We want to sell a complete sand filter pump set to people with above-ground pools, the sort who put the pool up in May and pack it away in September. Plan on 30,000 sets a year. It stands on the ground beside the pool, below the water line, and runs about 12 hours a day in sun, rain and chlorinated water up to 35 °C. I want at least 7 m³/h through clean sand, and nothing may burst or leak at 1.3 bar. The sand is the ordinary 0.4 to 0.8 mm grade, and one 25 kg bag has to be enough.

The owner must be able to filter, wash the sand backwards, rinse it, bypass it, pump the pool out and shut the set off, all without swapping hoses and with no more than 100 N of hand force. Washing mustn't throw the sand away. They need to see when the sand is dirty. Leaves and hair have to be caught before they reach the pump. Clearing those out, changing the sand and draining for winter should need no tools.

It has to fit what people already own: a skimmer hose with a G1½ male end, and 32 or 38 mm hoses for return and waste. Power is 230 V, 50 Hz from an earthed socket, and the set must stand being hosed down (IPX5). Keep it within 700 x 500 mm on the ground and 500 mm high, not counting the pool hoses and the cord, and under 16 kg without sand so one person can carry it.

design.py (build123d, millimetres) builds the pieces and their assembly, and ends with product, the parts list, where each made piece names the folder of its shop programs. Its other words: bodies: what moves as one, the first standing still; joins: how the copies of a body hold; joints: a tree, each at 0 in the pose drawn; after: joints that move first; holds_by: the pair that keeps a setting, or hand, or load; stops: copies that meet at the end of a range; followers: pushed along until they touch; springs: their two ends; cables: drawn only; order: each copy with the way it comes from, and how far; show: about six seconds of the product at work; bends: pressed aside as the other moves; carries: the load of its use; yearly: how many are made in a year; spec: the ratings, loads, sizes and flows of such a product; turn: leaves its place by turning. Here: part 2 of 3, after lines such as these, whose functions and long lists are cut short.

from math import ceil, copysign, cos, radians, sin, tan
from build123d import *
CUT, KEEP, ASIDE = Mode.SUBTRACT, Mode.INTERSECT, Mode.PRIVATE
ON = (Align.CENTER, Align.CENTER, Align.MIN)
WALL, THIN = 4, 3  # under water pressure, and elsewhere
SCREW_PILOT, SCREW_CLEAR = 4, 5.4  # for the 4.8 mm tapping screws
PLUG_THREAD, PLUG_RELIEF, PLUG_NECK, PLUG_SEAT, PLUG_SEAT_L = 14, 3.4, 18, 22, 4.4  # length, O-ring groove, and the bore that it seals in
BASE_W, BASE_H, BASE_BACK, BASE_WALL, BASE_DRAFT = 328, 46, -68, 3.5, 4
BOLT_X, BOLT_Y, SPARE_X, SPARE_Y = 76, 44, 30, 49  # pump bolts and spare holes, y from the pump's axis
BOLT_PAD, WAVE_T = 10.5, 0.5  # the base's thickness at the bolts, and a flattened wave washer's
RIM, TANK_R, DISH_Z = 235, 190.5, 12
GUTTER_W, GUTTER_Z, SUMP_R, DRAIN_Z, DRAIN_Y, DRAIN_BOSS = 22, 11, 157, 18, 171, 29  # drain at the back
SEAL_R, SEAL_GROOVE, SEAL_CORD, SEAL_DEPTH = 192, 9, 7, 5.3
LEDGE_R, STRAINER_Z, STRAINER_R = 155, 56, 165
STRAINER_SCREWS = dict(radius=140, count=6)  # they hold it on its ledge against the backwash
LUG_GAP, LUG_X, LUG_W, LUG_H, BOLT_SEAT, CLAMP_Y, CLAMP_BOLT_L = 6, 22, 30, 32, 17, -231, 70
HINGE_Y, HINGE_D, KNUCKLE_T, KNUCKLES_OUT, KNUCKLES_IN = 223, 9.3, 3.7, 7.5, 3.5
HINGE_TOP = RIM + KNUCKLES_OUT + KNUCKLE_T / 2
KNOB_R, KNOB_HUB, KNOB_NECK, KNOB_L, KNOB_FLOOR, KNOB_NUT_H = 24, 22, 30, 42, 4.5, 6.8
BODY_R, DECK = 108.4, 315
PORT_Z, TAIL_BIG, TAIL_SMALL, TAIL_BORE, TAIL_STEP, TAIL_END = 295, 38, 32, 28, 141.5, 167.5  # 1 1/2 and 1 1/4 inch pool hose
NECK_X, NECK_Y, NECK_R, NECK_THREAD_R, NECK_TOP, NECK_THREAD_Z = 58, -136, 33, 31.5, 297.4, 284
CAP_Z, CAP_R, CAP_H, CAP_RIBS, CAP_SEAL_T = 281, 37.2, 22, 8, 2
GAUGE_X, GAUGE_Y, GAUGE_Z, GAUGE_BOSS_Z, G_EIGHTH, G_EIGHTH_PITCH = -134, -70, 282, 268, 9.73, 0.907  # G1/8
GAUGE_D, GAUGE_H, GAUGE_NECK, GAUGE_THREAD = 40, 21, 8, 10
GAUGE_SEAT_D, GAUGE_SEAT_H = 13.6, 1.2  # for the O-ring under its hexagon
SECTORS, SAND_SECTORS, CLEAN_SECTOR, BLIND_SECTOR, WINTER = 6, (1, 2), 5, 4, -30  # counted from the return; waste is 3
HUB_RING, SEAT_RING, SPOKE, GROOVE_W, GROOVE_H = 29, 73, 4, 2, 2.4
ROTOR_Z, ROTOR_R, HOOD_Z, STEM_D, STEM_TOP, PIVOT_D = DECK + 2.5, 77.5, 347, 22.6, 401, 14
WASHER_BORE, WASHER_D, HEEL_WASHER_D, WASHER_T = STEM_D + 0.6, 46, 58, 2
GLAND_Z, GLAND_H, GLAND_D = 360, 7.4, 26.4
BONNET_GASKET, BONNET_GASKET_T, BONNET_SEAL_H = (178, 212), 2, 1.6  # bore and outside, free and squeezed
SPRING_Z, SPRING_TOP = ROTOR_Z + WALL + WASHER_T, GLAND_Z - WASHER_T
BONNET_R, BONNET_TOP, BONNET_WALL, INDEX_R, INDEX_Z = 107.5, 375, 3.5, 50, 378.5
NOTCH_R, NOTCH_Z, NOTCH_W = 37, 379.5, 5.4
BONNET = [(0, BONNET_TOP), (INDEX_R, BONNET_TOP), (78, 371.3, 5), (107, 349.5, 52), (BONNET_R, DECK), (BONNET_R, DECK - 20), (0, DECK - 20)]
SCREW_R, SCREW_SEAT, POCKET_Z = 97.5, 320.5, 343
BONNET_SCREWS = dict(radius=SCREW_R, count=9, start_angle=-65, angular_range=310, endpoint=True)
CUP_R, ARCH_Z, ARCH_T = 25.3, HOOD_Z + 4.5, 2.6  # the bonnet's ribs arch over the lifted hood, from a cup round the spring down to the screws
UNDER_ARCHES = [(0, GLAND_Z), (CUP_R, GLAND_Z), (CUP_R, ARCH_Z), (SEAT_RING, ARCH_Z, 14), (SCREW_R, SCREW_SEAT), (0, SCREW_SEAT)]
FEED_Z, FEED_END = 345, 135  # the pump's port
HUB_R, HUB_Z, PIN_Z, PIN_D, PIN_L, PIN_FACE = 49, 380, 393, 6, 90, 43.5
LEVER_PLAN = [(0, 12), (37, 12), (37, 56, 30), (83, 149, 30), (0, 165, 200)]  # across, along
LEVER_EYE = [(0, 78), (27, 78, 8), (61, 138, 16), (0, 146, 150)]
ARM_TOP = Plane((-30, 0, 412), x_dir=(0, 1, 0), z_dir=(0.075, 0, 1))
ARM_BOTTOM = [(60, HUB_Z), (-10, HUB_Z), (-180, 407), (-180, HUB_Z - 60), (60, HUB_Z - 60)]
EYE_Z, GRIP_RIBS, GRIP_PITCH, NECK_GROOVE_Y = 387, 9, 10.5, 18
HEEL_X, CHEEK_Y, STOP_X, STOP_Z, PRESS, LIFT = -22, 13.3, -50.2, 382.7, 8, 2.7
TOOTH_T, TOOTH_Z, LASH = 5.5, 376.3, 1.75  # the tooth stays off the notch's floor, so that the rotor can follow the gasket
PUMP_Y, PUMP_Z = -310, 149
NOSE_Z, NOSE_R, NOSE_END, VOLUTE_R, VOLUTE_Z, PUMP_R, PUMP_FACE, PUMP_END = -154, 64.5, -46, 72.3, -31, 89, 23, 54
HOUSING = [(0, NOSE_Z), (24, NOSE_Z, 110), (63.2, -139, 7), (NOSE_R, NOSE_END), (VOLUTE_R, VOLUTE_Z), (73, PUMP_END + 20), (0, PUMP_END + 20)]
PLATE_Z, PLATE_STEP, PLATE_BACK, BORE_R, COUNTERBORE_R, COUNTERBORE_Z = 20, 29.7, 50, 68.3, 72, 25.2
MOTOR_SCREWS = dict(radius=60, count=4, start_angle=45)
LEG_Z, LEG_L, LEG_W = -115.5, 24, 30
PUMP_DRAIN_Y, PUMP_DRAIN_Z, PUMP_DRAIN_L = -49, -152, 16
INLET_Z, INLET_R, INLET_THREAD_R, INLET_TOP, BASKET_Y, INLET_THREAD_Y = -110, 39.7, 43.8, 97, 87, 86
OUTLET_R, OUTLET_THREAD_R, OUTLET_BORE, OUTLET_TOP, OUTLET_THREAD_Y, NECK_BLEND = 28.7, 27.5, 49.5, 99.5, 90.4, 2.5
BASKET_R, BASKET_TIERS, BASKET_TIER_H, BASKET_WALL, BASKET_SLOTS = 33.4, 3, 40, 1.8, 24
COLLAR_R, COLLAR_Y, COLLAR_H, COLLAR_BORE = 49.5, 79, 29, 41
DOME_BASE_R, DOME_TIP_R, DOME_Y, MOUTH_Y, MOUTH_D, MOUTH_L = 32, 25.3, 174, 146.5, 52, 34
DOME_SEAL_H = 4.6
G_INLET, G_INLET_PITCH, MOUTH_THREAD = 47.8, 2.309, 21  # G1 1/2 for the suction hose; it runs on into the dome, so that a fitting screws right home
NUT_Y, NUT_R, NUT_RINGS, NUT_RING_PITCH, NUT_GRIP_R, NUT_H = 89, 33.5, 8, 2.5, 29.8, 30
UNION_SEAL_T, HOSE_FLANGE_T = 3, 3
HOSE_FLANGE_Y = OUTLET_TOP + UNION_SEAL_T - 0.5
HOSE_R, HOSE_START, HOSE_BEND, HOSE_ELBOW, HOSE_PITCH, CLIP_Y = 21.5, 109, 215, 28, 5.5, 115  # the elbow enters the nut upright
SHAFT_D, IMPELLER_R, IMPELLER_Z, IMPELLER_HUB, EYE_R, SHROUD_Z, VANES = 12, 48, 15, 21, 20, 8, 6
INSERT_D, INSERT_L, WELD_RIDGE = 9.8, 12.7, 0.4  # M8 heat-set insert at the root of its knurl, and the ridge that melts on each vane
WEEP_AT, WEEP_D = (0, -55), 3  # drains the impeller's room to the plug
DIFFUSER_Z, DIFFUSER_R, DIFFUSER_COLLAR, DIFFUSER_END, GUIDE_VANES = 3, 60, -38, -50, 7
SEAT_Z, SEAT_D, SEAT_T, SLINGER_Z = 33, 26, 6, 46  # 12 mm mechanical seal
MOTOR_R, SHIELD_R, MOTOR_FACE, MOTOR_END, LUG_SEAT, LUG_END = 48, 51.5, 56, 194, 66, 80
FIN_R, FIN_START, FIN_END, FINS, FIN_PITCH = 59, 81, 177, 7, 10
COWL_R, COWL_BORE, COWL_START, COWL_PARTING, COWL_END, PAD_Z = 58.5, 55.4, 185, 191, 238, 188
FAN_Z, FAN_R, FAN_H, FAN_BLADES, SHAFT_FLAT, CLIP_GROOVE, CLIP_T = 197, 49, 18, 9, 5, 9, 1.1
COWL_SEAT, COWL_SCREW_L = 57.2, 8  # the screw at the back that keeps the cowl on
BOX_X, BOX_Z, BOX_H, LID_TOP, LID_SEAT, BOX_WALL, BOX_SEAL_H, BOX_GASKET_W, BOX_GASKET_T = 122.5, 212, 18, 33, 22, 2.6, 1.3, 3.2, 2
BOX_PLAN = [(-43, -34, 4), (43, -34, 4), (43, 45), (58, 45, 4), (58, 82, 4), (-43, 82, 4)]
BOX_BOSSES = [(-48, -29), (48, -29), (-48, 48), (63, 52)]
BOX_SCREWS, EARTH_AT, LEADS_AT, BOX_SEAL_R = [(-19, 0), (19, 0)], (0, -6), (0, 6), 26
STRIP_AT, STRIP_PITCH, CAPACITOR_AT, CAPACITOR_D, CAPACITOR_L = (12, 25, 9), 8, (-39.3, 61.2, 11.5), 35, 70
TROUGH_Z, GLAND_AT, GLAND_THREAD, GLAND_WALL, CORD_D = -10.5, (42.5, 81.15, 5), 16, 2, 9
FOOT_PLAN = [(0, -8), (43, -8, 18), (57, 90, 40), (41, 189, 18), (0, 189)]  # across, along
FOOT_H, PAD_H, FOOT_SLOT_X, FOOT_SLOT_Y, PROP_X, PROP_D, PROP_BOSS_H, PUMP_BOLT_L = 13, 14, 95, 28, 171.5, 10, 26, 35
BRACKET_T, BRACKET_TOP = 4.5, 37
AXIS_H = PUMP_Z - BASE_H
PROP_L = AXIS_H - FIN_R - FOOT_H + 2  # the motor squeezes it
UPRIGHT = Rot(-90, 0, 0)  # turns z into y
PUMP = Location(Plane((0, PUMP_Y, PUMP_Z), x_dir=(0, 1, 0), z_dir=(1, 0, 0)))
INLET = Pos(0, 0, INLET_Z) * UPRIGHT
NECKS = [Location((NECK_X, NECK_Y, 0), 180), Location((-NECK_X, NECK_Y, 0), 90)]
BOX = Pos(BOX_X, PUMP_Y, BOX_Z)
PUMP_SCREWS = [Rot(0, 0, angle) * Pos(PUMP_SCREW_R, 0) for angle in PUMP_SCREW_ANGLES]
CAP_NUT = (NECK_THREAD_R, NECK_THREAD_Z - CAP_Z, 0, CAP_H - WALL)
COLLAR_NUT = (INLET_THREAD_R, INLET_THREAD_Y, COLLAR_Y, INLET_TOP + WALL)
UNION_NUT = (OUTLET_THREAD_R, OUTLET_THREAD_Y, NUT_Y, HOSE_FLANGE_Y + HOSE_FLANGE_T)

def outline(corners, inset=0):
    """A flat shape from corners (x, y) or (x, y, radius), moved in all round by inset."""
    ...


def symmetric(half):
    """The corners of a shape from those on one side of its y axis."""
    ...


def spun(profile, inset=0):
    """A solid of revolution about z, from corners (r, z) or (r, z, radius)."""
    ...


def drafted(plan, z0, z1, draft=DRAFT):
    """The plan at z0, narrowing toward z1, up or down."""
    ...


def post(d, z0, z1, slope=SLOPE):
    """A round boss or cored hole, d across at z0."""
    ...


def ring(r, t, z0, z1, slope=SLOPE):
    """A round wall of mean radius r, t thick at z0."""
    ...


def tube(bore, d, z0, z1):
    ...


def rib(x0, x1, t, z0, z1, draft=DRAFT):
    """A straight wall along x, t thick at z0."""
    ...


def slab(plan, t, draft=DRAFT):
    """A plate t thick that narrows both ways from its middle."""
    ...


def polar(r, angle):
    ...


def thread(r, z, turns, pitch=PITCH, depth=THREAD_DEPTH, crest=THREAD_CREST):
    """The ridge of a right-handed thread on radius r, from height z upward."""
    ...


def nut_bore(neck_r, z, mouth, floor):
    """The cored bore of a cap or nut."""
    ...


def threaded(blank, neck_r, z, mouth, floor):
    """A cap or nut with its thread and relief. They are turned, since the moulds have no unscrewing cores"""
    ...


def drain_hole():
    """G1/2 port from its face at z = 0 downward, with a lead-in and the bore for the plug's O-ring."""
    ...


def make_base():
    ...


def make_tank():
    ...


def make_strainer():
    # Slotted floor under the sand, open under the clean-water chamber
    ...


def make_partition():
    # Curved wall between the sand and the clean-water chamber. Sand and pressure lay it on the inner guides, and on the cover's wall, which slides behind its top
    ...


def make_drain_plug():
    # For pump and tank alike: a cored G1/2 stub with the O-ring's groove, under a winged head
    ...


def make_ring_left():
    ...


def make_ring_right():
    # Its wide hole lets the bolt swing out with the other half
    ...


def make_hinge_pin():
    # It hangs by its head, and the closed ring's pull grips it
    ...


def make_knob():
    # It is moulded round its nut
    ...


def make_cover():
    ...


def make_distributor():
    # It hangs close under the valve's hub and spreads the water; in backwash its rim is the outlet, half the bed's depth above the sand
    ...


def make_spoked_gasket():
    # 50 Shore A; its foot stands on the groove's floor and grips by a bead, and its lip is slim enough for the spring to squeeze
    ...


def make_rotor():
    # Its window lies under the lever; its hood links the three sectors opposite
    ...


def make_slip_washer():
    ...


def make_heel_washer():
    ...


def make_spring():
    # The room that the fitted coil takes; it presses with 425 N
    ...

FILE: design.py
def arrow(length):
    return outline(symmetric([(0, length / 2), (4, length / 2 - 6), (1.5, length / 2 - 6), (1.5, -length / 2), (0, -length / 2)]))


FEED = Pos(0, 0, FEED_Z) * Rot(90, 0, 0)
FEED_BORE = FEED * post(TAIL_BIG - 5, FEED_END, SEAT_RING)

def make_bonnet():
    with BuildPart() as arches:  # a rib from each screw boss to the gland
        with PolarLocations(**BONNET_SCREWS):
            add(rib(GLAND_D / 2 + 1 - SCREW_R, 0, ARCH_T, BONNET_TOP, SCREW_SEAT))
        add(spun(UNDER_ARCHES), mode=CUT)
        add(ring(CUP_R, ARCH_T, BONNET_TOP, ARCH_Z))
    with BuildPart() as room:
        add(spun(BONNET, BONNET_WALL))
        add([post(GLAND_D + 6, BONNET_TOP, GLAND_Z), ring(WASHER_D / 2 - 3, 2.6, BONNET_TOP, GLAND_Z)], mode=CUT)  # the gland, and a ring that backs the spring's washer
        with PolarLocations(**BONNET_SCREWS):  # screw bosses
            add(post(17, BONNET_TOP, DECK), mode=CUT)
        add(arches.part, mode=CUT)
        add(post(BONNET_GASKET[1] + 0.4, DECK, DECK + BONNET_SEAL_H))
    with BuildPart() as marker:  # the flow arrow over the waste tail
        add(spun(BONNET, -0.6))
        add(Pos(5 - SCREW_R, 0) * Rot(0, 0, 90) * drafted(arrow(16), POCKET_Z, BONNET_TOP, 0), mode=KEEP)
    with BuildPart() as bonnet:
        add(spun(BONNET))
        split(bisect_by=Plane.XY.offset(DECK))
        add([ring(INDEX_R - 1.25, 2.5, BONNET_TOP - 1, INDEX_Z), ring(NOTCH_R, WALL, BONNET_TOP, NOTCH_Z), marker.part])
        with PolarLocations(INDEX_R - 1, SECTORS):
            add(drafted(outline([(0, -3.5), (7, 0, 1.2), (0, 3.5)]), BONNET_TOP - 2, INDEX_Z - 0.5, 2))
        with PolarLocations(0, SECTORS):  # notches for the lever's tooth
            add(rib(NOTCH_R - 4, NOTCH_R + 4, NOTCH_W, NOTCH_Z, BONNET_TOP, 3), mode=CUT)
        with Locations(Rot(0, 0, WINTER)):
            add(rib(NOTCH_R - 4, NOTCH_R + 4, NOTCH_W, NOTCH_Z, NOTCH_Z - 1, 3), mode=CUT)
        add(FEED * spun([(0, 75), (21, 75), (20.6, HOSE_START - 4), (TAIL_BIG / 2 + 0.1, HOSE_START - 3), (TAIL_BIG / 2 - 0.2, FEED_END), (0, FEED_END)]))
        add([room.part, FEED_BORE, post(GLAND_D, GLAND_Z, GLAND_Z + GLAND_H), post(GLAND_D + 1.2, GLAND_Z, GLAND_Z + 1.3, 0.5), post(STEM_D - 0.4, GLAND_Z, BONNET_TOP)], mode=CUT)
        with BuildSketch(mode=ASIDE) as pocket:
            with Locations((10, 0)):
                SlotCenterToCenter(20, 13)
        with PolarLocations(**BONNET_SCREWS):
            add([drafted(pocket.sketch, BONNET_TOP, POCKET_Z), post(11.4, POCKET_Z, SCREW_SEAT), post(SCREW_CLEAR, SCREW_SEAT, DECK)], mode=CUT)
    return bonnet.part


def make_bonnet_gasket():
    with BuildPart() as gasket:
        add(tube(*BONNET_GASKET, 0, BONNET_GASKET_T))
        with PolarLocations(**BONNET_SCREWS):
            Hole(SCREW_CLEAR / 2)
    return gasket.part


def lever_eye(grown):
    return Rot(0, 0, 90) * drafted(outline(symmetric(LEVER_EYE), -grown), HUB_Z + 50, HUB_Z - 10, 1.5)


def lever_body(inset):
    with BuildPart() as body:
        add(Rot(0, 0, 90) * drafted(outline(symmetric(LEVER_PLAN), inset), HUB_Z - 5, HUB_Z + 50, 1.5))
        add(lever_eye(inset), mode=CUT)
        split(bisect_by=ARM_TOP.offset(-inset), keep=Keep.BOTTOM)
        fillet(body.faces().sort_by(Axis.Z)[-1].edges(), 7 - inset)
        add(hub(inset))
    return body.part


def hub(inset):
    r = HUB_R - inset
    with BuildPart() as dome:
        with Locations((0, 0, HUB_Z - 1)):
            Sphere(r)
    return dome.part


def pin_recesses():
    """The arch and the pin's hole on each side of the lever's hub."""
    with BuildSketch() as arch:
        with Locations((0, -10)):
            SlotCenterToCenter(20, 17, rotation=90)
    with BuildPart() as recess:
        add([drafted(arch.sketch, HUB_R + 5, PIN_FACE, 2), post(PIN_D - 0.06, 0, HUB_R, 0)])
    return [Pos(0, 0, PIN_Z) * Rot(0, 0, angle) * Rot(90, 0, 0) * recess.part for angle in (0, 180)]


def make_lever():
    heel_z, top = BONNET_TOP + WASHER_T, HUB_Z + HUB_R
    with BuildPart() as trim:  # all that lies under the skirt, but for the deeper wall round the eye
        with BuildSketch(Plane.XZ):
            add(outline(ARM_BOTTOM))
        extrude(amount=100, both=True)
        add(split(lever_eye(THIN), Plane.XY.offset(EYE_Z), mode=ASIDE), mode=CUT)
    with BuildPart() as ribs:  # cheeks with the heel, tooth and stop
        with Locations(Location((HEEL_X + 1.6, 0, 0), 90)):
            add(rib(-CHEEK_Y - 2.1, CHEEK_Y + 2.1, 4.2, top, heel_z))
        fillet(ribs.edges().group_by(Axis.Z)[0].group_by(Axis.X)[0], 2)
        with Locations((0, CHEEK_Y), (0, -CHEEK_Y)):
            add(rib(HEEL_X + 1, 12, 4.2, top, heel_z + 1.5))
        add([rib(NOTCH_R - 4, NOTCH_R + 6, TOOTH_T, top, TOOTH_Z), rib(NOTCH_R, HUB_R, TOOTH_T, top, HUB_Z + 1), rib(-78, HEEL_X + 1, THIN, top, PIN_Z)])
        with Locations(Location((STOP_X + 1, 0, 0), 90)):
            add(rib(-10, 10, THIN, top, STOP_Z))
        with Locations((0, PIN_FACE + 2), (0, -PIN_FACE - 2)):
            add(rib(-11, 11, 11, top, HUB_Z + 0.5))
        add(lever_body(1), mode=KEEP)
    with BuildPart() as relief:  # grip ribs, the pointer on the hub and its arrow
        with Locations(*[(0, (k - (GRIP_RIBS - 1) / 2) * GRIP_PITCH) for k in range(GRIP_RIBS)]):
            add(rib(-170, -147, 7, HUB_Z, top + 5, 1))
        add([rib(-77, 36, 6, PIN_Z + 15, top + 5, 1), Pos(4, -19) * Rot(0, 0, -90) * drafted(arrow(24), PIN_Z + 15, top + 5, 0)])
        add(lever_body(-0.9), mode=KEEP)
    with BuildPart() as grooves:
        with BuildSketch(ARM_TOP):
            with Locations((NECK_GROOVE_Y, 32), (-NECK_GROOVE_Y, 32)):
                SlotOverall(44, 5, rotation=90)
        extrude(amount=-1, mode=Mode.ADD)
    with BuildPart() as lever:
        add([lever_body(0), relief.part])
        add([lever_body(THIN), trim.part, grooves.part], mode=CUT)
        add(ribs)
        add(pin_recesses(), mode=CUT)
    return lever.part


def cap_blank():
    with BuildPart() as cap:
        add(spun([(0, CAP_H), (CAP_R - 0.4, CAP_H, 2), (CAP_R, 0), (0, 0)]))
        with PolarLocations(0, CAP_RIBS, 21):
            add(rib(CAP_R - 1.5, CAP_R + 0.9, 12, 0, CAP_H - 2.5))
        add(nut_bore(*CAP_NUT), mode=CUT)
    return cap.part


def make_cap():
    return threaded(cap_blank(), *CAP_NUT)


CAP_SEAL = (2 * (NECK_THREAD_R - WALL) - 2, 2 * NECK_THREAD_R + 2)  # bore and outside: it stays behind the cap's thread
SLINGER = (SHAFT_D - 0.4, 30)
UNION_SEAL = (OUTLET_BORE, 2 * OUTLET_THREAD_R)


def make_cap_seal():
    return tube(*CAP_SEAL, 0, CAP_SEAL_T)


def make_union_seal():
    return tube(*UNION_SEAL, 0, UNION_SEAL_T)

def housing_room():
    # What the long core leaves in the pump housing
    with BuildPart() as room:
        add(spun(HOUSING, WALL))
        add(post(2 * COUNTERBORE_R + 0.8, PUMP_END + 10, COUNTERBORE_Z))
        add(spun([(0, PUMP_END + 1), (PUMP_R - WALL + 0.1, PUMP_END + 1), (PUMP_R - WALL - 0.3, COUNTERBORE_Z), (COUNTERBORE_R + 3.6, COUNTERBORE_Z),
                  (COUNTERBORE_R + 3.3, PLATE_BACK), (COUNTERBORE_R + 1.1, PLATE_BACK), (COUNTERBORE_R - 0.1, PLATE_BACK - 4), (0, PLATE_BACK - 4)]))
        with Locations(*PUMP_SCREWS):
            add([post(10, COUNTERBORE_Z - 1, PLATE_BACK), rib(-6, 6, 4, COUNTERBORE_Z - 1, PLATE_BACK)], mode=CUT)
            add(post(SCREW_PILOT, PUMP_END, COUNTERBORE_Z))
        add(rib(NOSE_R - WALL - 3.5, NOSE_R, WALL, NOSE_Z, DIFFUSER_END + 4), mode=CUT)  # keys the diffuser
        with Locations((0, PUMP_DRAIN_Y)):
            add(post(DRAIN_BOSS - 1, PUMP_DRAIN_Z, PUMP_DRAIN_Z + PUMP_DRAIN_L), mode=CUT)
    return room.part


def basket_key(play):
    return rib(BASKET_R - 1, INLET_R - 2 + play, WALL + 2 * play, 0, -2.8 - play)


def inlet_bore():
    r, wide = INLET_R - WALL, INLET_THREAD_R - WALL
    with BuildPart() as bore:
        add(spun([(0, 20), (r - 0.75, 20), (r, BASKET_Y), (wide - 0.05, BASKET_Y), (wide + 0.05, INLET_TOP - 2.2), (wide + 0.85, INLET_TOP), (0, INLET_TOP)]))  # with a lead-in for the dome's O-ring
        add(Pos(0, 0, BASKET_Y) * basket_key(0.2))
    return INLET * bore.part


def outlet_bore():
    # Flattened where it passes the seal plate's O-ring
    with BuildSketch() as plan:
        Circle(OUTLET_BORE / 2)
        split(bisect_by=Plane.XZ.offset(PUMP_FACE), keep=Keep.BOTTOM)
    return UPRIGHT * drafted(plan.sketch, OUTLET_TOP, 40)


def make_pump_housing():
    with BuildPart() as inlet:
        add(spun([(0, 15), (INLET_R, 15), (INLET_R, BASKET_Y - 5), (INLET_THREAD_R, BASKET_Y - 2.5), (INLET_THREAD_R, INLET_TOP), (0, INLET_TOP)]))
        add(thread(INLET_THREAD_R, INLET_THREAD_Y, 2.3))
    with BuildPart() as outlet:
        add(spun([(0, 50), (OUTLET_R, 50), (OUTLET_R, NUT_Y - 2), (OUTLET_THREAD_R, NUT_Y - 0.5), (OUTLET_THREAD_R, OUTLET_TOP), (0, OUTLET_TOP)]))
        add(thread(OUTLET_THREAD_R, OUTLET_THREAD_Y, 1.9))
    leg = [(LEG_Z, -50), (LEG_Z, -AXIS_H), (LEG_Z + LEG_L, -AXIS_H), (LEG_Z + LEG_L, WALL - AXIS_H), (LEG_Z + WALL, WALL - AXIS_H), (LEG_Z + WALL, -50)]
    gusset = [(LEG_Z + 2, -50), (LEG_Z + 2, 2 - AXIS_H), (LEG_Z + LEG_L - 1.5, 2 - AXIS_H), (LEG_Z + LEG_L + 8, -50)]
    with BuildPart() as housing:
        add(spun(HOUSING))
        split(bisect_by=Plane.XY.offset(PUMP_FACE + 15), keep=Keep.BOTTOM)
        for neck in (INLET * inlet.part, UPRIGHT * outlet.part):
            add(neck)
            fillet(housing.edges(Select.NEW), NECK_BLEND)
        add(spun([(0, PUMP_FACE - 4), (71.5, PUMP_FACE - 4), (74.5, PUMP_FACE - 0.7), (PUMP_R - 0.4, PUMP_FACE, 5), (PUMP_R, PUMP_END, 1.5), (0, PUMP_END)]))
        add([Plane.ZY * slab(outline(leg), LEG_W), Plane.ZY * slab(outline(gusset), THIN)])
        with Locations((0, PUMP_DRAIN_Y)):
            add(post(DRAIN_BOSS - 1, PUMP_DRAIN_Z + 20, PUMP_DRAIN_Z))
        add([housing_room(), inlet_bore(), outlet_bore(), Pos(0, PUMP_DRAIN_Y, PUMP_DRAIN_Z) * Rot(180, 0, 0) * drain_hole()], mode=CUT)
    return housing.part


def basket_tiers():
    """Outside radius, top and bottom of each tier of the basket."""
    return [(BASKET_R - k * (BASKET_WALL + 0.5), -k * BASKET_TIER_H, -(k + 1) * BASKET_TIER_H) for k in range(BASKET_TIERS)]


def basket_room():
    with BuildPart() as room:
        add([post(2 * (r - BASKET_WALL), top + THIN, bottom + THIN) for r, top, bottom in basket_tiers()])
    return room.part


def make_basket():
    # Lint basket; each tier steps in by its wall, so that the slots draw straight
    with BuildPart() as basket:
        add([post(2 * (INLET_THREAD_R - WALL - 0.4), THIN, 0), basket_key(0), *[post(2 * r, top, bottom) for r, top, bottom in basket_tiers()]])
        add(ring(INLET_THREAD_R - WALL - 1.7, 2.6, THIN, INLET_TOP - DOME_SEAL_H - BASKET_Y))  # carries the dome's O-ring
        for r, top, bottom in basket_tiers():
            with BuildPart(mode=CUT):
                with PolarLocations(0, BASKET_SLOTS):
                    add(rib(r - 5, r + 1, THIN, bottom, top - 4))
                add(post(2 * (r - BASKET_WALL) - 0.1, top + THIN, bottom - 1), mode=CUT)
        add(basket_room(), mode=CUT)
    return basket.part


DOME = [(0, DOME_Y), (DOME_TIP_R, DOME_Y, 8), (DOME_BASE_R + 2, INLET_TOP - 16), (0, INLET_TOP - 16)]
MOUTH = Pos(0, 0, MOUTH_Y) * Rot(0, -90, 0)


def make_strainer_dome():
    spigot, rim, lip, step = INLET_THREAD_R - WALL - 3.2, BASKET_Y + THIN, INLET_TOP + WALL, COLLAR_Y + COLLAR_H - 1
    with BuildPart() as dome:
        add(spun(DOME))
        split(bisect_by=Plane.XY.offset(INLET_TOP))
        add(spun([(0, INLET_TOP), (INLET_THREAD_R - 0.1, INLET_TOP), (INLET_THREAD_R - 0.15, lip - 0.1), (COLLAR_BORE, lip), (COLLAR_BORE - 3, lip + 0.2),
                  (COLLAR_BORE - 3.4, step - 0.6), (DOME_TIP_R, step), (0, step)]))
        add(spun([(spigot - 3.2, INLET_TOP), (spigot, INLET_TOP), (spigot - 0.05, rim + 2.5), (spigot - 1, rim), (spigot - 3.1, rim)]))
        add(MOUTH * post(MOUTH_D + 0.7, 0, MOUTH_L))
        add([spun(DOME, THIN), post(2 * (spigot - 3.2), INLET_TOP, step - WALL), MOUTH * post(G_INLET - 2.9, MOUTH_L, 0),
             MOUTH * post(G_INLET, MOUTH_L, MOUTH_L - MOUTH_THREAD, 0)], mode=CUT)
    return dome.part


def collar_blank():
    top = COLLAR_Y + COLLAR_H
    with BuildPart() as collar:
        add(spun([(COLLAR_BORE - 0.5, COLLAR_Y), (COLLAR_R, COLLAR_Y), (COLLAR_R - 0.3, top - 6), (COLLAR_R - 6, top), (COLLAR_BORE + 0.2, top)]))
        add(nut_bore(*COLLAR_NUT), mode=CUT)
    return collar.part


def make_collar():
    return threaded(collar_blank(), *COLLAR_NUT)


def union_blank():
    band = NUT_Y + NUT_RINGS * NUT_RING_PITCH
    rings = [p for k in range(NUT_RINGS) for z in [NUT_Y + k * NUT_RING_PITCH] for p in ((NUT_R, z), (NUT_R - 0.5, z + 1.1), (NUT_R, z + 2.2))]
    with BuildPart() as nut:
        add(spun([(HOSE_R + 0.5, NUT_Y), *rings, (NUT_R, band), (HOSE_R + 1.2, band)]))
        with BuildSketch(Plane.XY.offset(band)):
            RegularPolygon(NUT_GRIP_R, 12)
        extrude(amount=NUT_Y + NUT_H - band, taper=2)
        add([post(2 * NUT_GRIP_R - 7.5, NUT_Y + NUT_H, band), nut_bore(*UNION_NUT)], mode=CUT)
    return nut.part


def make_union_nut():
    return threaded(union_blank(), *UNION_NUT)


def make_seal_plate():
    # Closes the pump, seats the shaft seal and carries the motor
    back, seat = PLATE_Z + WALL, SEAT_D / 2 - 0.03
    with BuildPart() as plate:
        add(spun([(7, SEAT_Z + SEAT_T), (seat, SEAT_Z + SEAT_T), (seat, SEAT_Z), (16, SEAT_Z), (16.3, PLATE_Z), (BORE_R - 0.1, PLATE_Z), (BORE_R, COUNTERBORE_Z),
                  (BORE_R + 0.45, COUNTERBORE_Z + 1), (BORE_R + 0.5, PLATE_STEP), (COUNTERBORE_R - 0.2, PLATE_STEP), (COUNTERBORE_R, PLATE_BACK), (PUMP_R - WALL - 0.4, PLATE_BACK), (PUMP_R - WALL - 0.3, PUMP_END), (BORE_R - 0.4, PUMP_END),
                  (BORE_R - 0.7, PLATE_STEP + WALL), (BORE_R - 3.7, PLATE_STEP + THIN), (BORE_R - WALL, back), (20, back), (19.7, SEAT_Z + THIN), (seat + 3.8, SEAT_Z + WALL),
                  (seat + 3.6, SEAT_Z + SEAT_T + THIN), (7.1, SEAT_Z + SEAT_T + THIN)]))
        with PolarLocations(0, 8):
            add(rib(18, BORE_R - 2, 2.6, back - 1, PLATE_STEP + 2))
        with PolarLocations(**MOTOR_SCREWS):
            add([post(10.6, back - 1, MOTOR_FACE), rib(3, 9.5, THIN, PLATE_STEP + 1, PLATE_BACK + 2)])
            add([post(SCREW_PILOT, MOTOR_FACE, MOTOR_FACE - 16), Pos(1.3, 0) * post(5, PLATE_Z, MOTOR_FACE - 19)], mode=CUT)
        with Locations(*PUMP_SCREWS):
            add(post(SCREW_CLEAR, PUMP_END, PLATE_BACK), mode=CUT)
    return plate.part


def vanes(count, points, t, z0, z1, draft=1):
    """Curved vanes through three points (radius, angle)."""
    with BuildSketch() as plan:
        with BuildLine(mode=ASIDE) as camber:
            ThreePointArc(*[polar(*p) for p in points])
        with PolarLocations(0, count):
            SlotArc(camber.wire(), t)
    return drafted(plan.sketch, z0, z1, draft)


VANE, VANE_T, VANE_TIP = [(EYE_R + 2, 0), (35, 45), (IMPELLER_R - 2, 80)], 2.6, SHROUD_Z - 1


def make_impeller():
    hub, back = INSERT_D / 2 + 5, IMPELLER_Z + THIN
    with BuildPart() as impeller:
        add(spun([(0, 4), (7.5, 4, 3), (hub, IMPELLER_Z), (IMPELLER_R - 0.05, IMPELLER_Z), (IMPELLER_R, back), (hub + 0.1, back), (hub, IMPELLER_HUB), (0, IMPELLER_HUB)]))
        add(vanes(VANES, VANE, VANE_T, IMPELLER_Z, VANE_TIP))
        add(vanes(VANES, VANE, 0.9, VANE_TIP, VANE_TIP - WELD_RIDGE, 35))  # energy directors for the ultrasonic weld, as they are before it
        add([post(INSERT_D - 0.05, IMPELLER_HUB, IMPELLER_HUB - 6, 0), post(INSERT_D - 0.05, IMPELLER_HUB - 6, IMPELLER_HUB - INSERT_L - 1.3)], mode=CUT)
    return impeller.part


def make_shroud():
    with BuildPart() as shroud:
        add([post(2 * IMPELLER_R, SHROUD_Z, SHROUD_Z - THIN), post(2 * EYE_R + 5, SHROUD_Z - THIN, -6)])
        add([post(2 * EYE_R, SHROUD_Z, -6), vanes(VANES, VANE, VANE_T, IMPELLER_Z, VANE_TIP - WELD_RIDGE)], mode=CUT)
    return shroud.part


def make_diffuser():
    # A cup that parts the basket's room from the pressure room, with guide vanes round the impeller
    r, eye, front = DIFFUSER_R, EYE_R + 3, DIFFUSER_Z - THIN
    with BuildPart() as diffuser:
        add(spun([(eye, DIFFUSER_Z), (r, DIFFUSER_Z), (r + 0.5, DIFFUSER_COLLAR + THIN), (r + 3.6, DIFFUSER_COLLAR + THIN), (r + 3.7, DIFFUSER_COLLAR), (r, DIFFUSER_COLLAR), (r - 0.2, DIFFUSER_END),
                  (r - 2.6, DIFFUSER_END), (r - 3.2, front), (eye + THIN, front), (eye + THIN - 0.2, -8), (eye - 0.15, -8)]))
        add(vanes(GUIDE_VANES, [(IMPELLER_R + 3, 0), (IMPELLER_R + 6.3, -18), (r - 2, -36)], 2.8, DIFFUSER_Z, PLATE_Z))
        add(rib(r - 6, r + 3, WALL, DIFFUSER_END, DIFFUSER_END + 4.5), mode=CUT)
        with Locations(WEEP_AT):
            add(post(WEEP_D, DIFFUSER_Z, front), mode=CUT)
    return diffuser.part


def make_slinger():
    return tube(*SLINGER, 0, THIN)


def fan_shaft(extra):
    with BuildSketch() as plan:
        Circle(SHAFT_D / 2 + extra)
        split(bisect_by=Plane.YZ.offset(SHAFT_FLAT + extra), keep=Keep.BOTTOM)
    return plan.sketch


def make_fan():
    with BuildPart() as fan:
        add([post(2 * FAN_R, 0, 2.5), post(SHAFT_D + 7, 2.5, FAN_H)])
        with PolarLocations(0, FAN_BLADES):
            add(rib(16, FAN_R - 1, 2, 2.5, FAN_H))
        add([drafted(fan_shaft(-0.03), 0, 6, 0), drafted(fan_shaft(0.15), FAN_H, 6)], mode=CUT)
    return fan.part


COWL_SCREW = Pos(COWL_SEAT, 0, COWL_PARTING) * Rot(0, 90, 0)


def cowl_screw_hole():
    return COWL_SCREW * spun([(0, 3), (3.3, 3), (3.2, 0), (1.75, 0), (1.7, -2.5), (0, -2.5)])


def make_cowl():
    inner_end = COWL_END - 2.5
    with BuildPart() as room:
        add(spun([(0, COWL_START), (COWL_BORE, COWL_START), (COWL_BORE - 0.6, COWL_START + 1.8), (COWL_BORE, PAD_Z), (COWL_BORE - 0.45, 228, 16), (44, inner_end, 4), (0, inner_end)]))
        with PolarLocations(0, 4):  # stops on the motor's pads
            add(rib(FAN_R + 2.5, COWL_R, 2.4, COWL_END, MOTOR_END), mode=CUT)
    with BuildPart() as cowl:
        add(spun([(0, COWL_START), (COWL_R - 1.7, COWL_START), (COWL_R, COWL_PARTING), (COWL_R - 0.5, 229.3, 19), (45, COWL_END, 6), (0, COWL_END)]))
        add([room.part, cowl_screw_hole()], mode=CUT)
        with BuildSketch(Plane.XY.offset(inner_end)):  # grille
            for r in range(40, 10, -8):
                Circle(r)
                Circle(r - 5, mode=CUT)
            with PolarLocations(0, 3, 0, 180):
                Rectangle(2 * COWL_R, THIN, mode=CUT)
        extrude(amount=2.5, mode=CUT)
    return cowl.part


def box_bosses(z0, z1):
    with BuildSketch() as plan:
        with Locations(*BOX_BOSSES):
            Circle(5.5)
    return drafted(plan.sketch, z0, z1)


def box_trough(inset):
    return drafted(outline([(-42.5, 38, 4), (42.5, 38, 4), (42.5, 45.5), (57.5, 45.5, 4), (57.5, 81.85, 4), (-42.5, 81.85, 4)], inset), THIN + 1, TROUGH_Z + inset)


GLAND = Pos(*GLAND_AT) * UPRIGHT
CAPACITOR = Pos(*CAPACITOR_AT) * Rot(0, 90, 0)
STRIP_SCREWS = [(STRIP_AT[0] + side * STRIP_PITCH / 2, STRIP_AT[1]) for side in (-1, 1)]


def cradle(z0, z1):
    # Two ribs that bed the capacitor
    with BuildPart() as ribs:
        with Locations(*[Location((CAPACITOR_AT[0] + x, CAPACITOR_AT[1], 0), 90) for x in (12, CAPACITOR_L - 12)]):
            add(rib(-12, 12, 2, z0, z1))
        add(CAPACITOR * make_capacitor(), mode=CUT)
    return ribs.part


def gland_hole():
    # With a flat seat for the gland's sealing ring
    return GLAND * spun([(0, 2), (11.6, 2), (11.3, 0), (GLAND_THREAD / 2 + 0.15, 0), (GLAND_THREAD / 2 + 0.1, -THIN), (0, -THIN)])


def make_terminal_box():
    with BuildPart() as box:
        add([drafted(outline(BOX_PLAN), BOX_H, 0), box_trough(0), box_bosses(BOX_H, 0)])
        add([drafted(outline(BOX_PLAN, BOX_WALL), BOX_H, THIN), box_trough(BOX_WALL)], mode=CUT)
        add(cradle(TROUGH_Z + 1, -2.5))
        with Locations(Location((CAPACITOR_AT[0] + CAPACITOR_L + 1.2, CAPACITOR_AT[1], 0), 90)):
            add(rib(-12, 6, 2, TROUGH_Z + 1, THIN + 2))
        with Locations(*STRIP_SCREWS):
            add(post(5.6, THIN, STRIP_AT[2]))
            add(post(1.7, STRIP_AT[2], 1.5, 0), mode=CUT)
        with Locations(*BOX_BOSSES):
            add(post(3, BOX_H, 1.5), mode=CUT)
        with Locations(*BOX_SCREWS):
            add(post(4.5, THIN, 0), mode=CUT)
        add([post(27, THIN, 0), gland_hole()], mode=CUT)
    return box.part


def make_box_lid():
    with BuildPart() as lid:
        add(drafted(outline(BOX_PLAN, -1.2), BOX_H, LID_TOP, 1))
        chamfer(lid.edges().group_by(Axis.Z)[-1], 4)
        add(box_bosses(BOX_H, LID_TOP - 4))
        add(drafted(outline(BOX_PLAN, THIN - 0.5), BOX_H, LID_TOP - THIN, 5), mode=CUT)
        add(drafted(outline(BOX_PLAN, -0.2), BOX_H, BOX_H + BOX_SEAL_H), mode=CUT)
        add(cradle(LID_TOP - 1, LID_TOP - 7.5))
        with Locations(*BOX_BOSSES):
            add([post(7.4, LID_TOP, LID_SEAT), post(4, LID_SEAT, BOX_H)], mode=CUT)
    return lid.part


def make_box_gasket():
    with BuildPart() as gasket:
        with BuildSketch():
            add(outline(BOX_PLAN))
            add(outline(BOX_PLAN, BOX_GASKET_W), mode=CUT)
        extrude(amount=BOX_GASKET_T)
    return gasket.part


def foot_body(inset):
    with BuildPart() as body:
        add(Rot(0, 0, -90) * drafted(outline(symmetric(FOOT_PLAN), inset), 0, FOOT_H - inset, 2))
        fillet(body.edges().group_by(Axis.Z)[-1], 9 - inset)
    return body.part


def foot_holes():
    """The two lowest screws of the pump pass through the foot's bracket."""
    return [Pos(0, 0, AXIS_H) * Plane.YZ.location * place for place in PUMP_SCREWS[:2]]


FOOT_BOLTS, FOOT_SLOTS = [(BOLT_X, side * BOLT_Y) for side in (-1, 1)], [(FOOT_SLOT_X, side * FOOT_SLOT_Y) for side in (-1, 1)]


def foot_slots():
    with BuildSketch() as plan:
        with Locations(*[(x, y + copysign(10, y)) for x, y in FOOT_BOLTS]):
            SlotCenterToCenter(20, 7, rotation=90)
        with Locations(*FOOT_SLOTS):
            SlotOverall(15, 6.6)
    return drafted(plan.sketch, PAD_H, 0)


def make_pump_foot():
    with BuildPart() as room:
        add(foot_body(THIN))
        with Locations(*FOOT_BOLTS):
            add(post(14, FOOT_H, -1), mode=CUT)
        with Locations((0, 14), (0, -14)):
            add(rib(-10, 200, 2.2, FOOT_H, -1), mode=CUT)
        with Locations(*[Location((x, 0, 0), 90) for x in (PUMP_END - 6, 120, PROP_X - 14)]):
            add(rib(-60, 60, 2.2, FOOT_H, -1), mode=CUT)
    with BuildPart() as foot:
        add(foot_body(0))
        with Locations(*FOOT_BOLTS):
            add(post(15, 5, PAD_H))
        with BuildSketch(Plane.XY.offset(FOOT_H - 1)):  # saddle under the pump's flange, and rims of the spare slots
            with Locations((PUMP_END - 10, 0)):
                RectangleRounded(26, 44, 4)
            with Locations(*FOOT_SLOTS):
                SlotOverall(21, 12)
        extrude(amount=PAD_H - FOOT_H + 1, taper=20)
        add(Pos(PUMP_END + BRACKET_T / 2, 0) * Rot(0, 0, 90) * rib(-38, 38, BRACKET_T, FOOT_H - 1, BRACKET_TOP))
        with Locations((0, 14), (0, -14)):
            add(rib(PUMP_END + 2, PUMP_END + 18, 2.4, FOOT_H - 1, 28))
        with Locations((PROP_X, 0)):
            add([post(15.5, FOOT_H - 1, PROP_BOSS_H), post(19, FOOT_H - 0.5, FOOT_H + 1.5, 0.8)])
            add(post(PROP_D, PROP_BOSS_H, FOOT_H), mode=CUT)
        add([room.part, foot_slots()], mode=CUT)
        with Locations(*foot_holes()):
            add(post(SCREW_CLEAR, PUMP_END + 6, PUMP_END - 1), mode=CUT)
    return foot.part


def make_prop():
    return post(PROP_D, 0, PROP_L, 0)

# Bought pieces
def make_motor():
    with BuildPart() as motor:
        with BuildSketch(Plane.XY.offset(FIN_START)):
            with PolarLocations(0, 4):
                with Locations(*[(FIN_R * 0.8, (k - FINS // 2) * FIN_PITCH) for k in range(FINS)]):
                    Rectangle(FIN_R * 0.5, 2.6)
            Circle(FIN_R, mode=KEEP)
        extrude(amount=FIN_END - FIN_START)
        add(spun([(0, MOTOR_FACE - 3), (54.8, MOTOR_FACE - 3), (54.8, LUG_SEAT), (MOTOR_R, LUG_SEAT + 3), (MOTOR_R, FIN_END + 4), (SHIELD_R, FIN_END + 6),
                  (SHIELD_R, MOTOR_END, 3), (0, MOTOR_END)]))
        with BuildSketch(Plane.XY.offset(MOTOR_FACE)):
            with PolarLocations(**MOTOR_SCREWS):
                with Locations((-5, 0)):
                    SlotCenterToCenter(10, 14)
        extrude(amount=LUG_END - MOTOR_FACE)
        with PolarLocations(**MOTOR_SCREWS):
            add([post(10, LUG_END, LUG_SEAT, 0), post(SCREW_CLEAR, LUG_SEAT, MOTOR_FACE, 0)], mode=CUT)
        with BuildSketch(Plane.XY.offset(PAD_Z)):  # pads that carry the cowl
            with PolarLocations(SHIELD_R, 4):
                Rectangle(12, 8)
            Circle(COWL_BORE - 0.1, mode=KEEP)
        extrude(amount=MOTOR_END - PAD_Z)
        pedestal = PUMP.inverse() * BOX
        with BuildSketch(Plane(pedestal)):
            RectangleRounded(77, 66, 2)
        extrude(amount=-31)
        with Locations(pedestal):
            add(ring(BOX_SEAL_R, 2.6, 0, -1.6, 0), mode=CUT)
            with Locations(*BOX_SCREWS, EARTH_AT):
                add(post(4, 0, -11, 0), mode=CUT)
            with Locations(LEADS_AT):
                add(post(10, 0, -12, 0), mode=CUT)
        add([post(SHAFT_D + 0.1, 0, MOTOR_END, 0), COWL_SCREW * post(3, 0, -COWL_SCREW_L - 2, 0)], mode=CUT)
    return motor.part


def make_motor_shaft():
    with BuildPart() as shaft:
        add([post(8, IMPELLER_HUB - 11, IMPELLER_HUB, 0), post(SHAFT_D, IMPELLER_HUB, FAN_Z, 0), drafted(fan_shaft(0), FAN_Z, FAN_Z + FAN_H + 4, 0)])
        add(tube(CLIP_GROOVE, SHAFT_D + 1, FAN_Z + FAN_H, FAN_Z + FAN_H + CLIP_T + 0.05), mode=CUT)
    return shaft.part


def make_seal_seat():
    # The ceramic ring and the rubber cup that grips and seals it are drawn as one
    return tube(SHAFT_D + 1, SEAT_D, 0, SEAT_T)


def make_seal_head():
    bore = SHAFT_D / 2 - 0.2
    return spun([(bore, 0), (11.5, 0), (11.5, 9), (9.5, 9), (9.5, SEAT_Z - IMPELLER_HUB), (bore, SEAT_Z - IMPELLER_HUB)])


def make_hose():
    # A cuff at the valve and a flanged elbow at the pump; its thin helical wall is drawn as rings on a plain bore
    half, flange_z = radians(45), PUMP_Z + HOSE_FLANGE_Y
    run, drop = HOSE_BEND * sin(half) + HOSE_ELBOW * (1 - sin(half)), HOSE_BEND * (1 - cos(half)) + HOSE_ELBOW * cos(half)
    with BuildLine(Plane.YZ) as centre:
        Line((-HOSE_START, FEED_Z), (PUMP_Y + run, FEED_Z))
        CenterArc((PUMP_Y + run, FEED_Z - HOSE_BEND), HOSE_BEND, 90, 45)
        CenterArc((PUMP_Y + HOSE_ELBOW, FEED_Z - drop), HOSE_ELBOW, 135, 45)
        Line((PUMP_Y, FEED_Z - drop), (PUMP_Y, flange_z))
    path = centre.wire()
    grooves = [(13 + k * HOSE_PITCH + ds, HOSE_R - dr) for k in range(int((path.length - 21) / HOSE_PITCH)) for ds, dr in ((0, 0), (2.2, 1), (4.4, 0))]
    rows = [(0, HOSE_R), *grooves, (path.length - 7, HOSE_R), (path.length, HOSE_R)]
    section = lambda s, r: Wire.make_circle(r, Plane(path @ (s / path.length), x_dir=(1, 0, 0), z_dir=path % (s / path.length)))
    with BuildPart() as hose:
        add(Solid.make_loft([section(*row) for row in rows], ruled=True))
        sweep(Face(section(0, TAIL_BIG / 2)), path, mode=CUT)
        with Locations((0, PUMP_Y, flange_z)):
            add([tube(TAIL_BIG, UNION_SEAL[1], 0, HOSE_FLANGE_T), tube(TAIL_BIG, OUTLET_BORE, -2, 0)])
    return hose.part


def make_hose_clip():
    with BuildPart() as clip:
        add(tube(2 * HOSE_R, 2 * HOSE_R + 1.6, -5, 5))
        with BuildSketch(Plane.XZ.offset(-9)):
            with Locations((-HOSE_R - 5.5, 0)):
                RectangleRounded(10.5, 11, 3)
        extrude(amount=19)
        with BuildSketch(Plane.XZ.offset(-9)):
            with Locations((-HOSE_R - 6, 0)):
                Circle(4.8)
        extrude(amount=-2)
        with BuildSketch(Plane.XZ.offset(-11)):
            with Locations((-HOSE_R - 6, 0)):
                RegularPolygon(4, 6, major_radius=False)
        extrude(amount=-6)
        with Locations((-HOSE_R - 6, 17)):
            Box(10, 3, 1.2, mode=CUT)
    return clip.part


DIAL_Z = GAUGE_NECK + GAUGE_H - 5


def make_gauge():
    with BuildPart() as gauge:
        add(spun([(1, -GAUGE_THREAD), (G_EIGHTH / 2, -GAUGE_THREAD), (G_EIGHTH / 2, GAUGE_NECK), (GAUGE_D / 2, GAUGE_NECK, 2), (GAUGE_D / 2, DIAL_Z + 5), (GAUGE_D / 2 - 1, DIAL_Z + 5),
                  (GAUGE_D / 2 - 1, DIAL_Z), (0, DIAL_Z), (0, 2), (1, 2)]))
        with BuildSketch():
            RegularPolygon(7, 6, major_radius=False)
            Circle(3, mode=CUT)
        extrude(amount=WALL)
    return gauge.part


def make_gauge_dial():
    with BuildPart() as dial:
        with BuildSketch():
            Circle(GAUGE_D / 2 - 1)
            with PolarLocations(15, 26, -45, 270, endpoint=True):  # a tick for each 0.1 bar
                Rectangle(2.5, 0.4, mode=CUT)
        extrude(amount=0.5)
    return dial.part


def make_gauge_pointer():
    with BuildPart() as pointer:
        with BuildSketch():
            Circle(2)
            Polygon((-5, -1), (14, -0.2), (14, 0.2), (-5, 1), align=None, rotation=225)
        extrude(amount=0.6)
    return pointer.part


def make_gauge_window():
    return post(GAUGE_D - 2, 0, 1.5, 0)


def make_capacitor():
    return spun([(0, 0), (CAPACITOR_D / 2, 0, 1), (CAPACITOR_D / 2, CAPACITOR_L, 1), (0, CAPACITOR_L)])


def make_terminal_strip():
    with BuildPart() as strip:
        Box(3 * STRIP_PITCH - 3, 5.1, 2.5, align=ON)
        with GridLocations(STRIP_PITCH, 1, 3, 1):
            Box(STRIP_PITCH - 1, 16.5, 6.4, align=ON)
            with Locations((0, -4.2), (0, 4.2)):
                add(tube(4.5, 6.1, 6.4, 13))
            with Locations(Pos(0, 0, 3.4) * UPRIGHT):
                Cylinder(2.2, 17, mode=CUT)
        with GridLocations(STRIP_PITCH, 1, 2, 1):
            Cylinder(1.35, 20, mode=CUT)
            add(post(4.6, 6.4, 13, 0), mode=CUT)
    return strip.part


def make_strip_contacts():
    with BuildPart() as contacts:
        with GridLocations(STRIP_PITCH, 1, 3, 1):
            add(Pos(0, 0, 3.4) * UPRIGHT * tube(2.8, 4.4, -6.25, 6.25))
    return contacts.part


def make_earth_tag():
    with BuildPart() as tag:
        with BuildSketch():
            Circle(4)
            with Locations((4, 0)):
                Rectangle(8, 2.8)
            Circle(2.15, mode=CUT)
        extrude(amount=0.75)
        add(Pos(0, 0, 1.65) * Rot(0, 90, 0) * tube(1.8, 3.3, 6, 11))
    return tag.part


def make_gland():
    # Sealing ring, body and dome nut are drawn as one
    with BuildPart() as gland:
        add(spun([(5, -7), (GLAND_THREAD / 2, -7), (GLAND_THREAD / 2, 0), (9.4, 0), (9.4, 1), (9.1, 1), (9.1, 23, 3), (5, 23)]))
        add([Pos(0, 0, z) * make_nut(12, 19, height) for z, height in ((1, 4.5), (6.5, 8))])
    return gland.part


def make_mains_plug():
    return spun([(0, 0), (18.4, 0), (18.4, 17.5), (19.75, 17.5), (19.75, 21.5), (9, 38), (5, 62), (0, 62)])


def make_plug_pins():
    with BuildPart() as pins:
        with GridLocations(19, 1, 2, 1):
            add(spun([(0, 0), (2.4, 0), (2.4, -19, 2), (0, -19)]))
    return pins.part


def make_o_ring(bore, cord):
    with BuildPart() as o_ring:
        Torus((bore + cord) / 2, cord / 2)
    return o_ring.part


def make_pan_screw(d, length, head, height, point):
    with BuildPart() as screw:
        add(spun([(0, height), (head / 2, height, height / 2), (head / 2, 0), (d / 2, 0), (d / 2, point - length), (d / 10 if point > 1 else d / 2 - point, -length), (0, -length)]))
        with Locations((0, 0, height)):
            for angle in (0, 90):
                Box(head / 2, d / 5, height, rotation=(0, 0, angle), mode=CUT)
    return screw.part


def make_clamp_bolt():
    with BuildPart() as bolt:
        with BuildSketch():
            RegularPolygon(6.5, 6, major_radius=False)
        extrude(amount=5.3)
        add(post(8, 0, -CLAMP_BOLT_L, 0))
    return bolt.part


def make_carriage_bolt():
    with BuildPart() as bolt:
        with Locations((0, 0, -7.4)):
            Sphere(10.9)
        split(bisect_by=Plane.XY)
        with Locations((0, 0, -4)):
            Box(6, 6, 4, align=ON)
        add([post(5.35, 0, -17, 0), post(6, -17, -PUMP_BOLT_L, 0)])
    return bolt.part


def make_fan_clip():
    with BuildPart() as clip:
        add(tube(CLIP_GROOVE, 18.5, 0, CLIP_T))
        with Locations((10, 0)):
            Box(20, 7.6, 3, mode=CUT)
    return clip.part


def make_nut(d, across_flats, height):
    with BuildPart() as nut:
        with BuildSketch():
            RegularPolygon(across_flats / 2, 6, major_radius=False)
            Circle(d / 2, mode=CUT)
        extrude(amount=height)
    return nut.part


def make_wing_nut():
    with BuildPart() as nut:
        with BuildSketch(Plane.YZ):
            add(outline(symmetric([(0, 2.8), (6, 2.8), (16, 10.5, 3), (12, 17, 3), (4, 7.8), (0, 7.8)])))
        extrude(amount=1.2, both=True)
        add(post(12, 0, 7.8, 0.15))
        add(post(6, 0, 20, 0), mode=CUT)
    return nut.part


O_RINGS = {"Tank seal": (375, SEAL_CORD), "Stem O-ring": (21, 3), "Dome O-ring": (72.5, 4), "Plate O-ring": (137, 4),
           "Diffuser O-ring": (119, 4), "Plug O-ring": (17.5, 2.5), "Box O-ring": (50, 2), "Gauge O-ring": (9.5, 1.5)}  # bore and cord
FOOT = Pos(0, PUMP_Y, BASE_H)
GAUGE = Pos(GAUGE_X, GAUGE_Y, GAUGE_Z)
KNOB = Pos(LUG_X, CLAMP_Y, RIM) * Rot(0, 90, 0)
TANK_PLUG = Pos(0, DRAIN_Y, DRAIN_Z) * UPRIGHT
PUMP_PLUG = PUMP * Pos(0, PUMP_DRAIN_Y, PUMP_DRAIN_Z) * Rot(180, 0, 0)
MAINS_PLUG = Pos(200, 10, 19.75) * Rot(90, 0, 0)

if __name__ == "__main__":
    o_ring = {name: make_o_ring(*size) for name, size in O_RINGS.items()}
    screw, lid_screw = make_pan_screw(4.8, 22, 9.1, 4, 3.8), make_pan_screw(3.5, 16, 6.6, 2.9, 2.8)
    box_screw, strip_screw = make_pan_screw(4, 10, 8, 3.1, 0.5), make_pan_screw(2.2, 13, 4.2, 1.8, 1.8)
    cap, cap_seal, washer, plug = make_cap(), make_cap_seal(), make_slip_washer(), make_drain_plug()
    short_screw = make_pan_screw(4.8, 16, 9.1, 4, 3.8)
    pump_bolt, wing_nut, motor_screw = make_carriage_bolt(), make_wing_nut(), make_pan_screw(4.8, 25, 9.1, 4, 3.8)
    box_washer, nut_washer = tube(4.3, 9, 0, WAVE_T), tube(6.4, 12, 0, WAVE_T)
    assembly = Compound(children=[
        Location() * make_base(),  # Base-1
        Location() * make_tank(),  # Tank-1
        TANK_PLUG * plug,  # Tank drain plug-1
        Location() * make_strainer(),  # Bottom strainer-1
        *[place * Pos(0, 0, STRAINER_Z + THIN) * short_screw for place in PolarLocations(**STRAINER_SCREWS)],  # Strainer screw
        Location() * make_partition(),  # Partition-1
        Pos(0, 0, RIM - SEAL_DEPTH / 2) * o_ring["Tank seal"],  # Tank seal-1
        Location() * make_cover(),  # Cover-1
        Location() * make_distributor(),  # Distributor-1
        Pos(0, 0, DECK - WALL - THIN) * Rot(180, 0, 0) * short_screw,  # Distributor screw-1
        Pos(0, 0, RIM) * make_ring_left(),  # Left ring half-1
        Pos(0, 0, RIM) * make_ring_right(),  # Right ring half-1
        Pos(0, HINGE_Y, HINGE_TOP) * make_hinge_pin(),  # Hinge pin-1
        Pos(-BOLT_SEAT, CLAMP_Y, RIM) * Rot(0, -90, 0) * make_clamp_bolt(),  # Clamp bolt-1
        KNOB * make_knob(),  # Knob-1
        KNOB * Pos(0, 0, KNOB_FLOOR) * make_nut(8, 13, KNOB_NUT_H),  # Knob nut-1
        *[neck * Pos(0, 0, CAP_Z) * cap for neck in NECKS],  # Screw cap
        *[neck * Pos(0, 0, NECK_TOP - 0.2) * cap_seal for neck in NECKS],  # Cap seal
        GAUGE * Pos(0, 0, -GAUGE_SEAT_H / 2) * o_ring["Gauge O-ring"],  # Gauge O-ring-1
        GAUGE * make_gauge(),  # Gauge-1
        GAUGE * Pos(0, 0, DIAL_Z) * make_gauge_dial(),  # Gauge dial-1
        GAUGE * Pos(0, 0, DIAL_Z + 0.7) * make_gauge_pointer(),  # Gauge pointer-1
        GAUGE * Pos(0, 0, DIAL_Z + 3.5) * make_gauge_window(),  # Gauge window-1
        Pos(0, 0, DECK) * make_spoked_gasket(),  # Spoked gasket-1
        Location() * make_rotor(),  # Valve rotor-1
        *[Pos(0, 0, z) * washer for z in (SPRING_Z - WASHER_T, SPRING_TOP)],  # Slip washer
        Pos(0, 0, BONNET_TOP) * make_heel_washer(),  # Heel washer-1
        Pos(0, 0, SPRING_Z) * make_spring(),  # Valve spring-1
        *[Pos(0, 0, GLAND_Z + k * GLAND_H / 4) * o_ring["Stem O-ring"] for k in (1, 3)],  # Stem O-ring
        Pos(0, 0, DECK - (BONNET_GASKET_T - BONNET_SEAL_H) / 2) * make_bonnet_gasket(),  # Bonnet gasket-1
        Location() * make_bonnet(),  # Bonnet-1
        *[place * Pos(0, 0, SCREW_SEAT) * screw for place in PolarLocations(**BONNET_SCREWS)],  # Bonnet screw
        Location() * make_lever(),  # Lever-1
        Pos(0, -PIN_L / 2, PIN_Z) * UPRIGHT * post(PIN_D, 0, PIN_L, 0),  # Lever pin-1
        Location() * make_hose(),  # Hose-1
        Pos(0, -CLIP_Y, FEED_Z) * Rot(90, 0, 0) * make_hose_clip(),  # Hose clip-1
        PUMP * UPRIGHT * make_union_nut(),  # Union nut-1
        PUMP * UPRIGHT * Pos(0, 0, OUTLET_TOP - 0.25) * make_union_seal(),  # Union seal-1
        PUMP * make_pump_housing(),  # Pump housing-1
        PUMP_PLUG * plug,  # Pump drain plug-1
        *[place * Pos(0, 0, -PLUG_RELIEF / 2) * o_ring["Plug O-ring"] for place in (TANK_PLUG, PUMP_PLUG)],  # Plug O-ring
        PUMP * INLET * Pos(0, 0, BASKET_Y) * make_basket(),  # Basket-1
        PUMP * INLET * Pos(0, 0, INLET_TOP - DOME_SEAL_H / 2) * o_ring["Dome O-ring"],  # Dome O-ring-1
        PUMP * INLET * make_strainer_dome(),  # Strainer dome-1
        PUMP * INLET * make_collar(),  # Collar-1
        PUMP * make_diffuser(),  # Diffuser-1
        PUMP * Pos(0, 0, DIFFUSER_COLLAR - 1.7) * o_ring["Diffuser O-ring"],  # Diffuser O-ring-1
        PUMP * make_impeller(),  # Impeller-1
        PUMP * make_shroud(),  # Impeller shroud-1
        PUMP * Pos(0, 0, IMPELLER_HUB) * tube(8, INSERT_D, -INSERT_L, 0),  # Impeller insert-1
        PUMP * Pos(0, 0, IMPELLER_HUB) * make_seal_head(),  # Seal head-1
        PUMP * Pos(0, 0, SEAT_Z) * make_seal_seat(),  # Seal seat-1
        PUMP * make_seal_plate(),  # Seal plate-1
        PUMP * Pos(0, 0, (PLATE_STEP + COUNTERBORE_Z) / 2) * o_ring["Plate O-ring"],  # Plate O-ring-1
        *[PUMP * place * Pos(0, 0, PUMP_END + (4.3 if k < 2 else 0)) * screw for k, place in enumerate(PUMP_SCREWS)],  # Pump screw
        PUMP * Pos(0, 0, SLINGER_Z) * make_slinger(),  # Slinger-1
        PUMP * make_motor(),  # Motor-1
        PUMP * make_motor_shaft(),  # Motor shaft-1
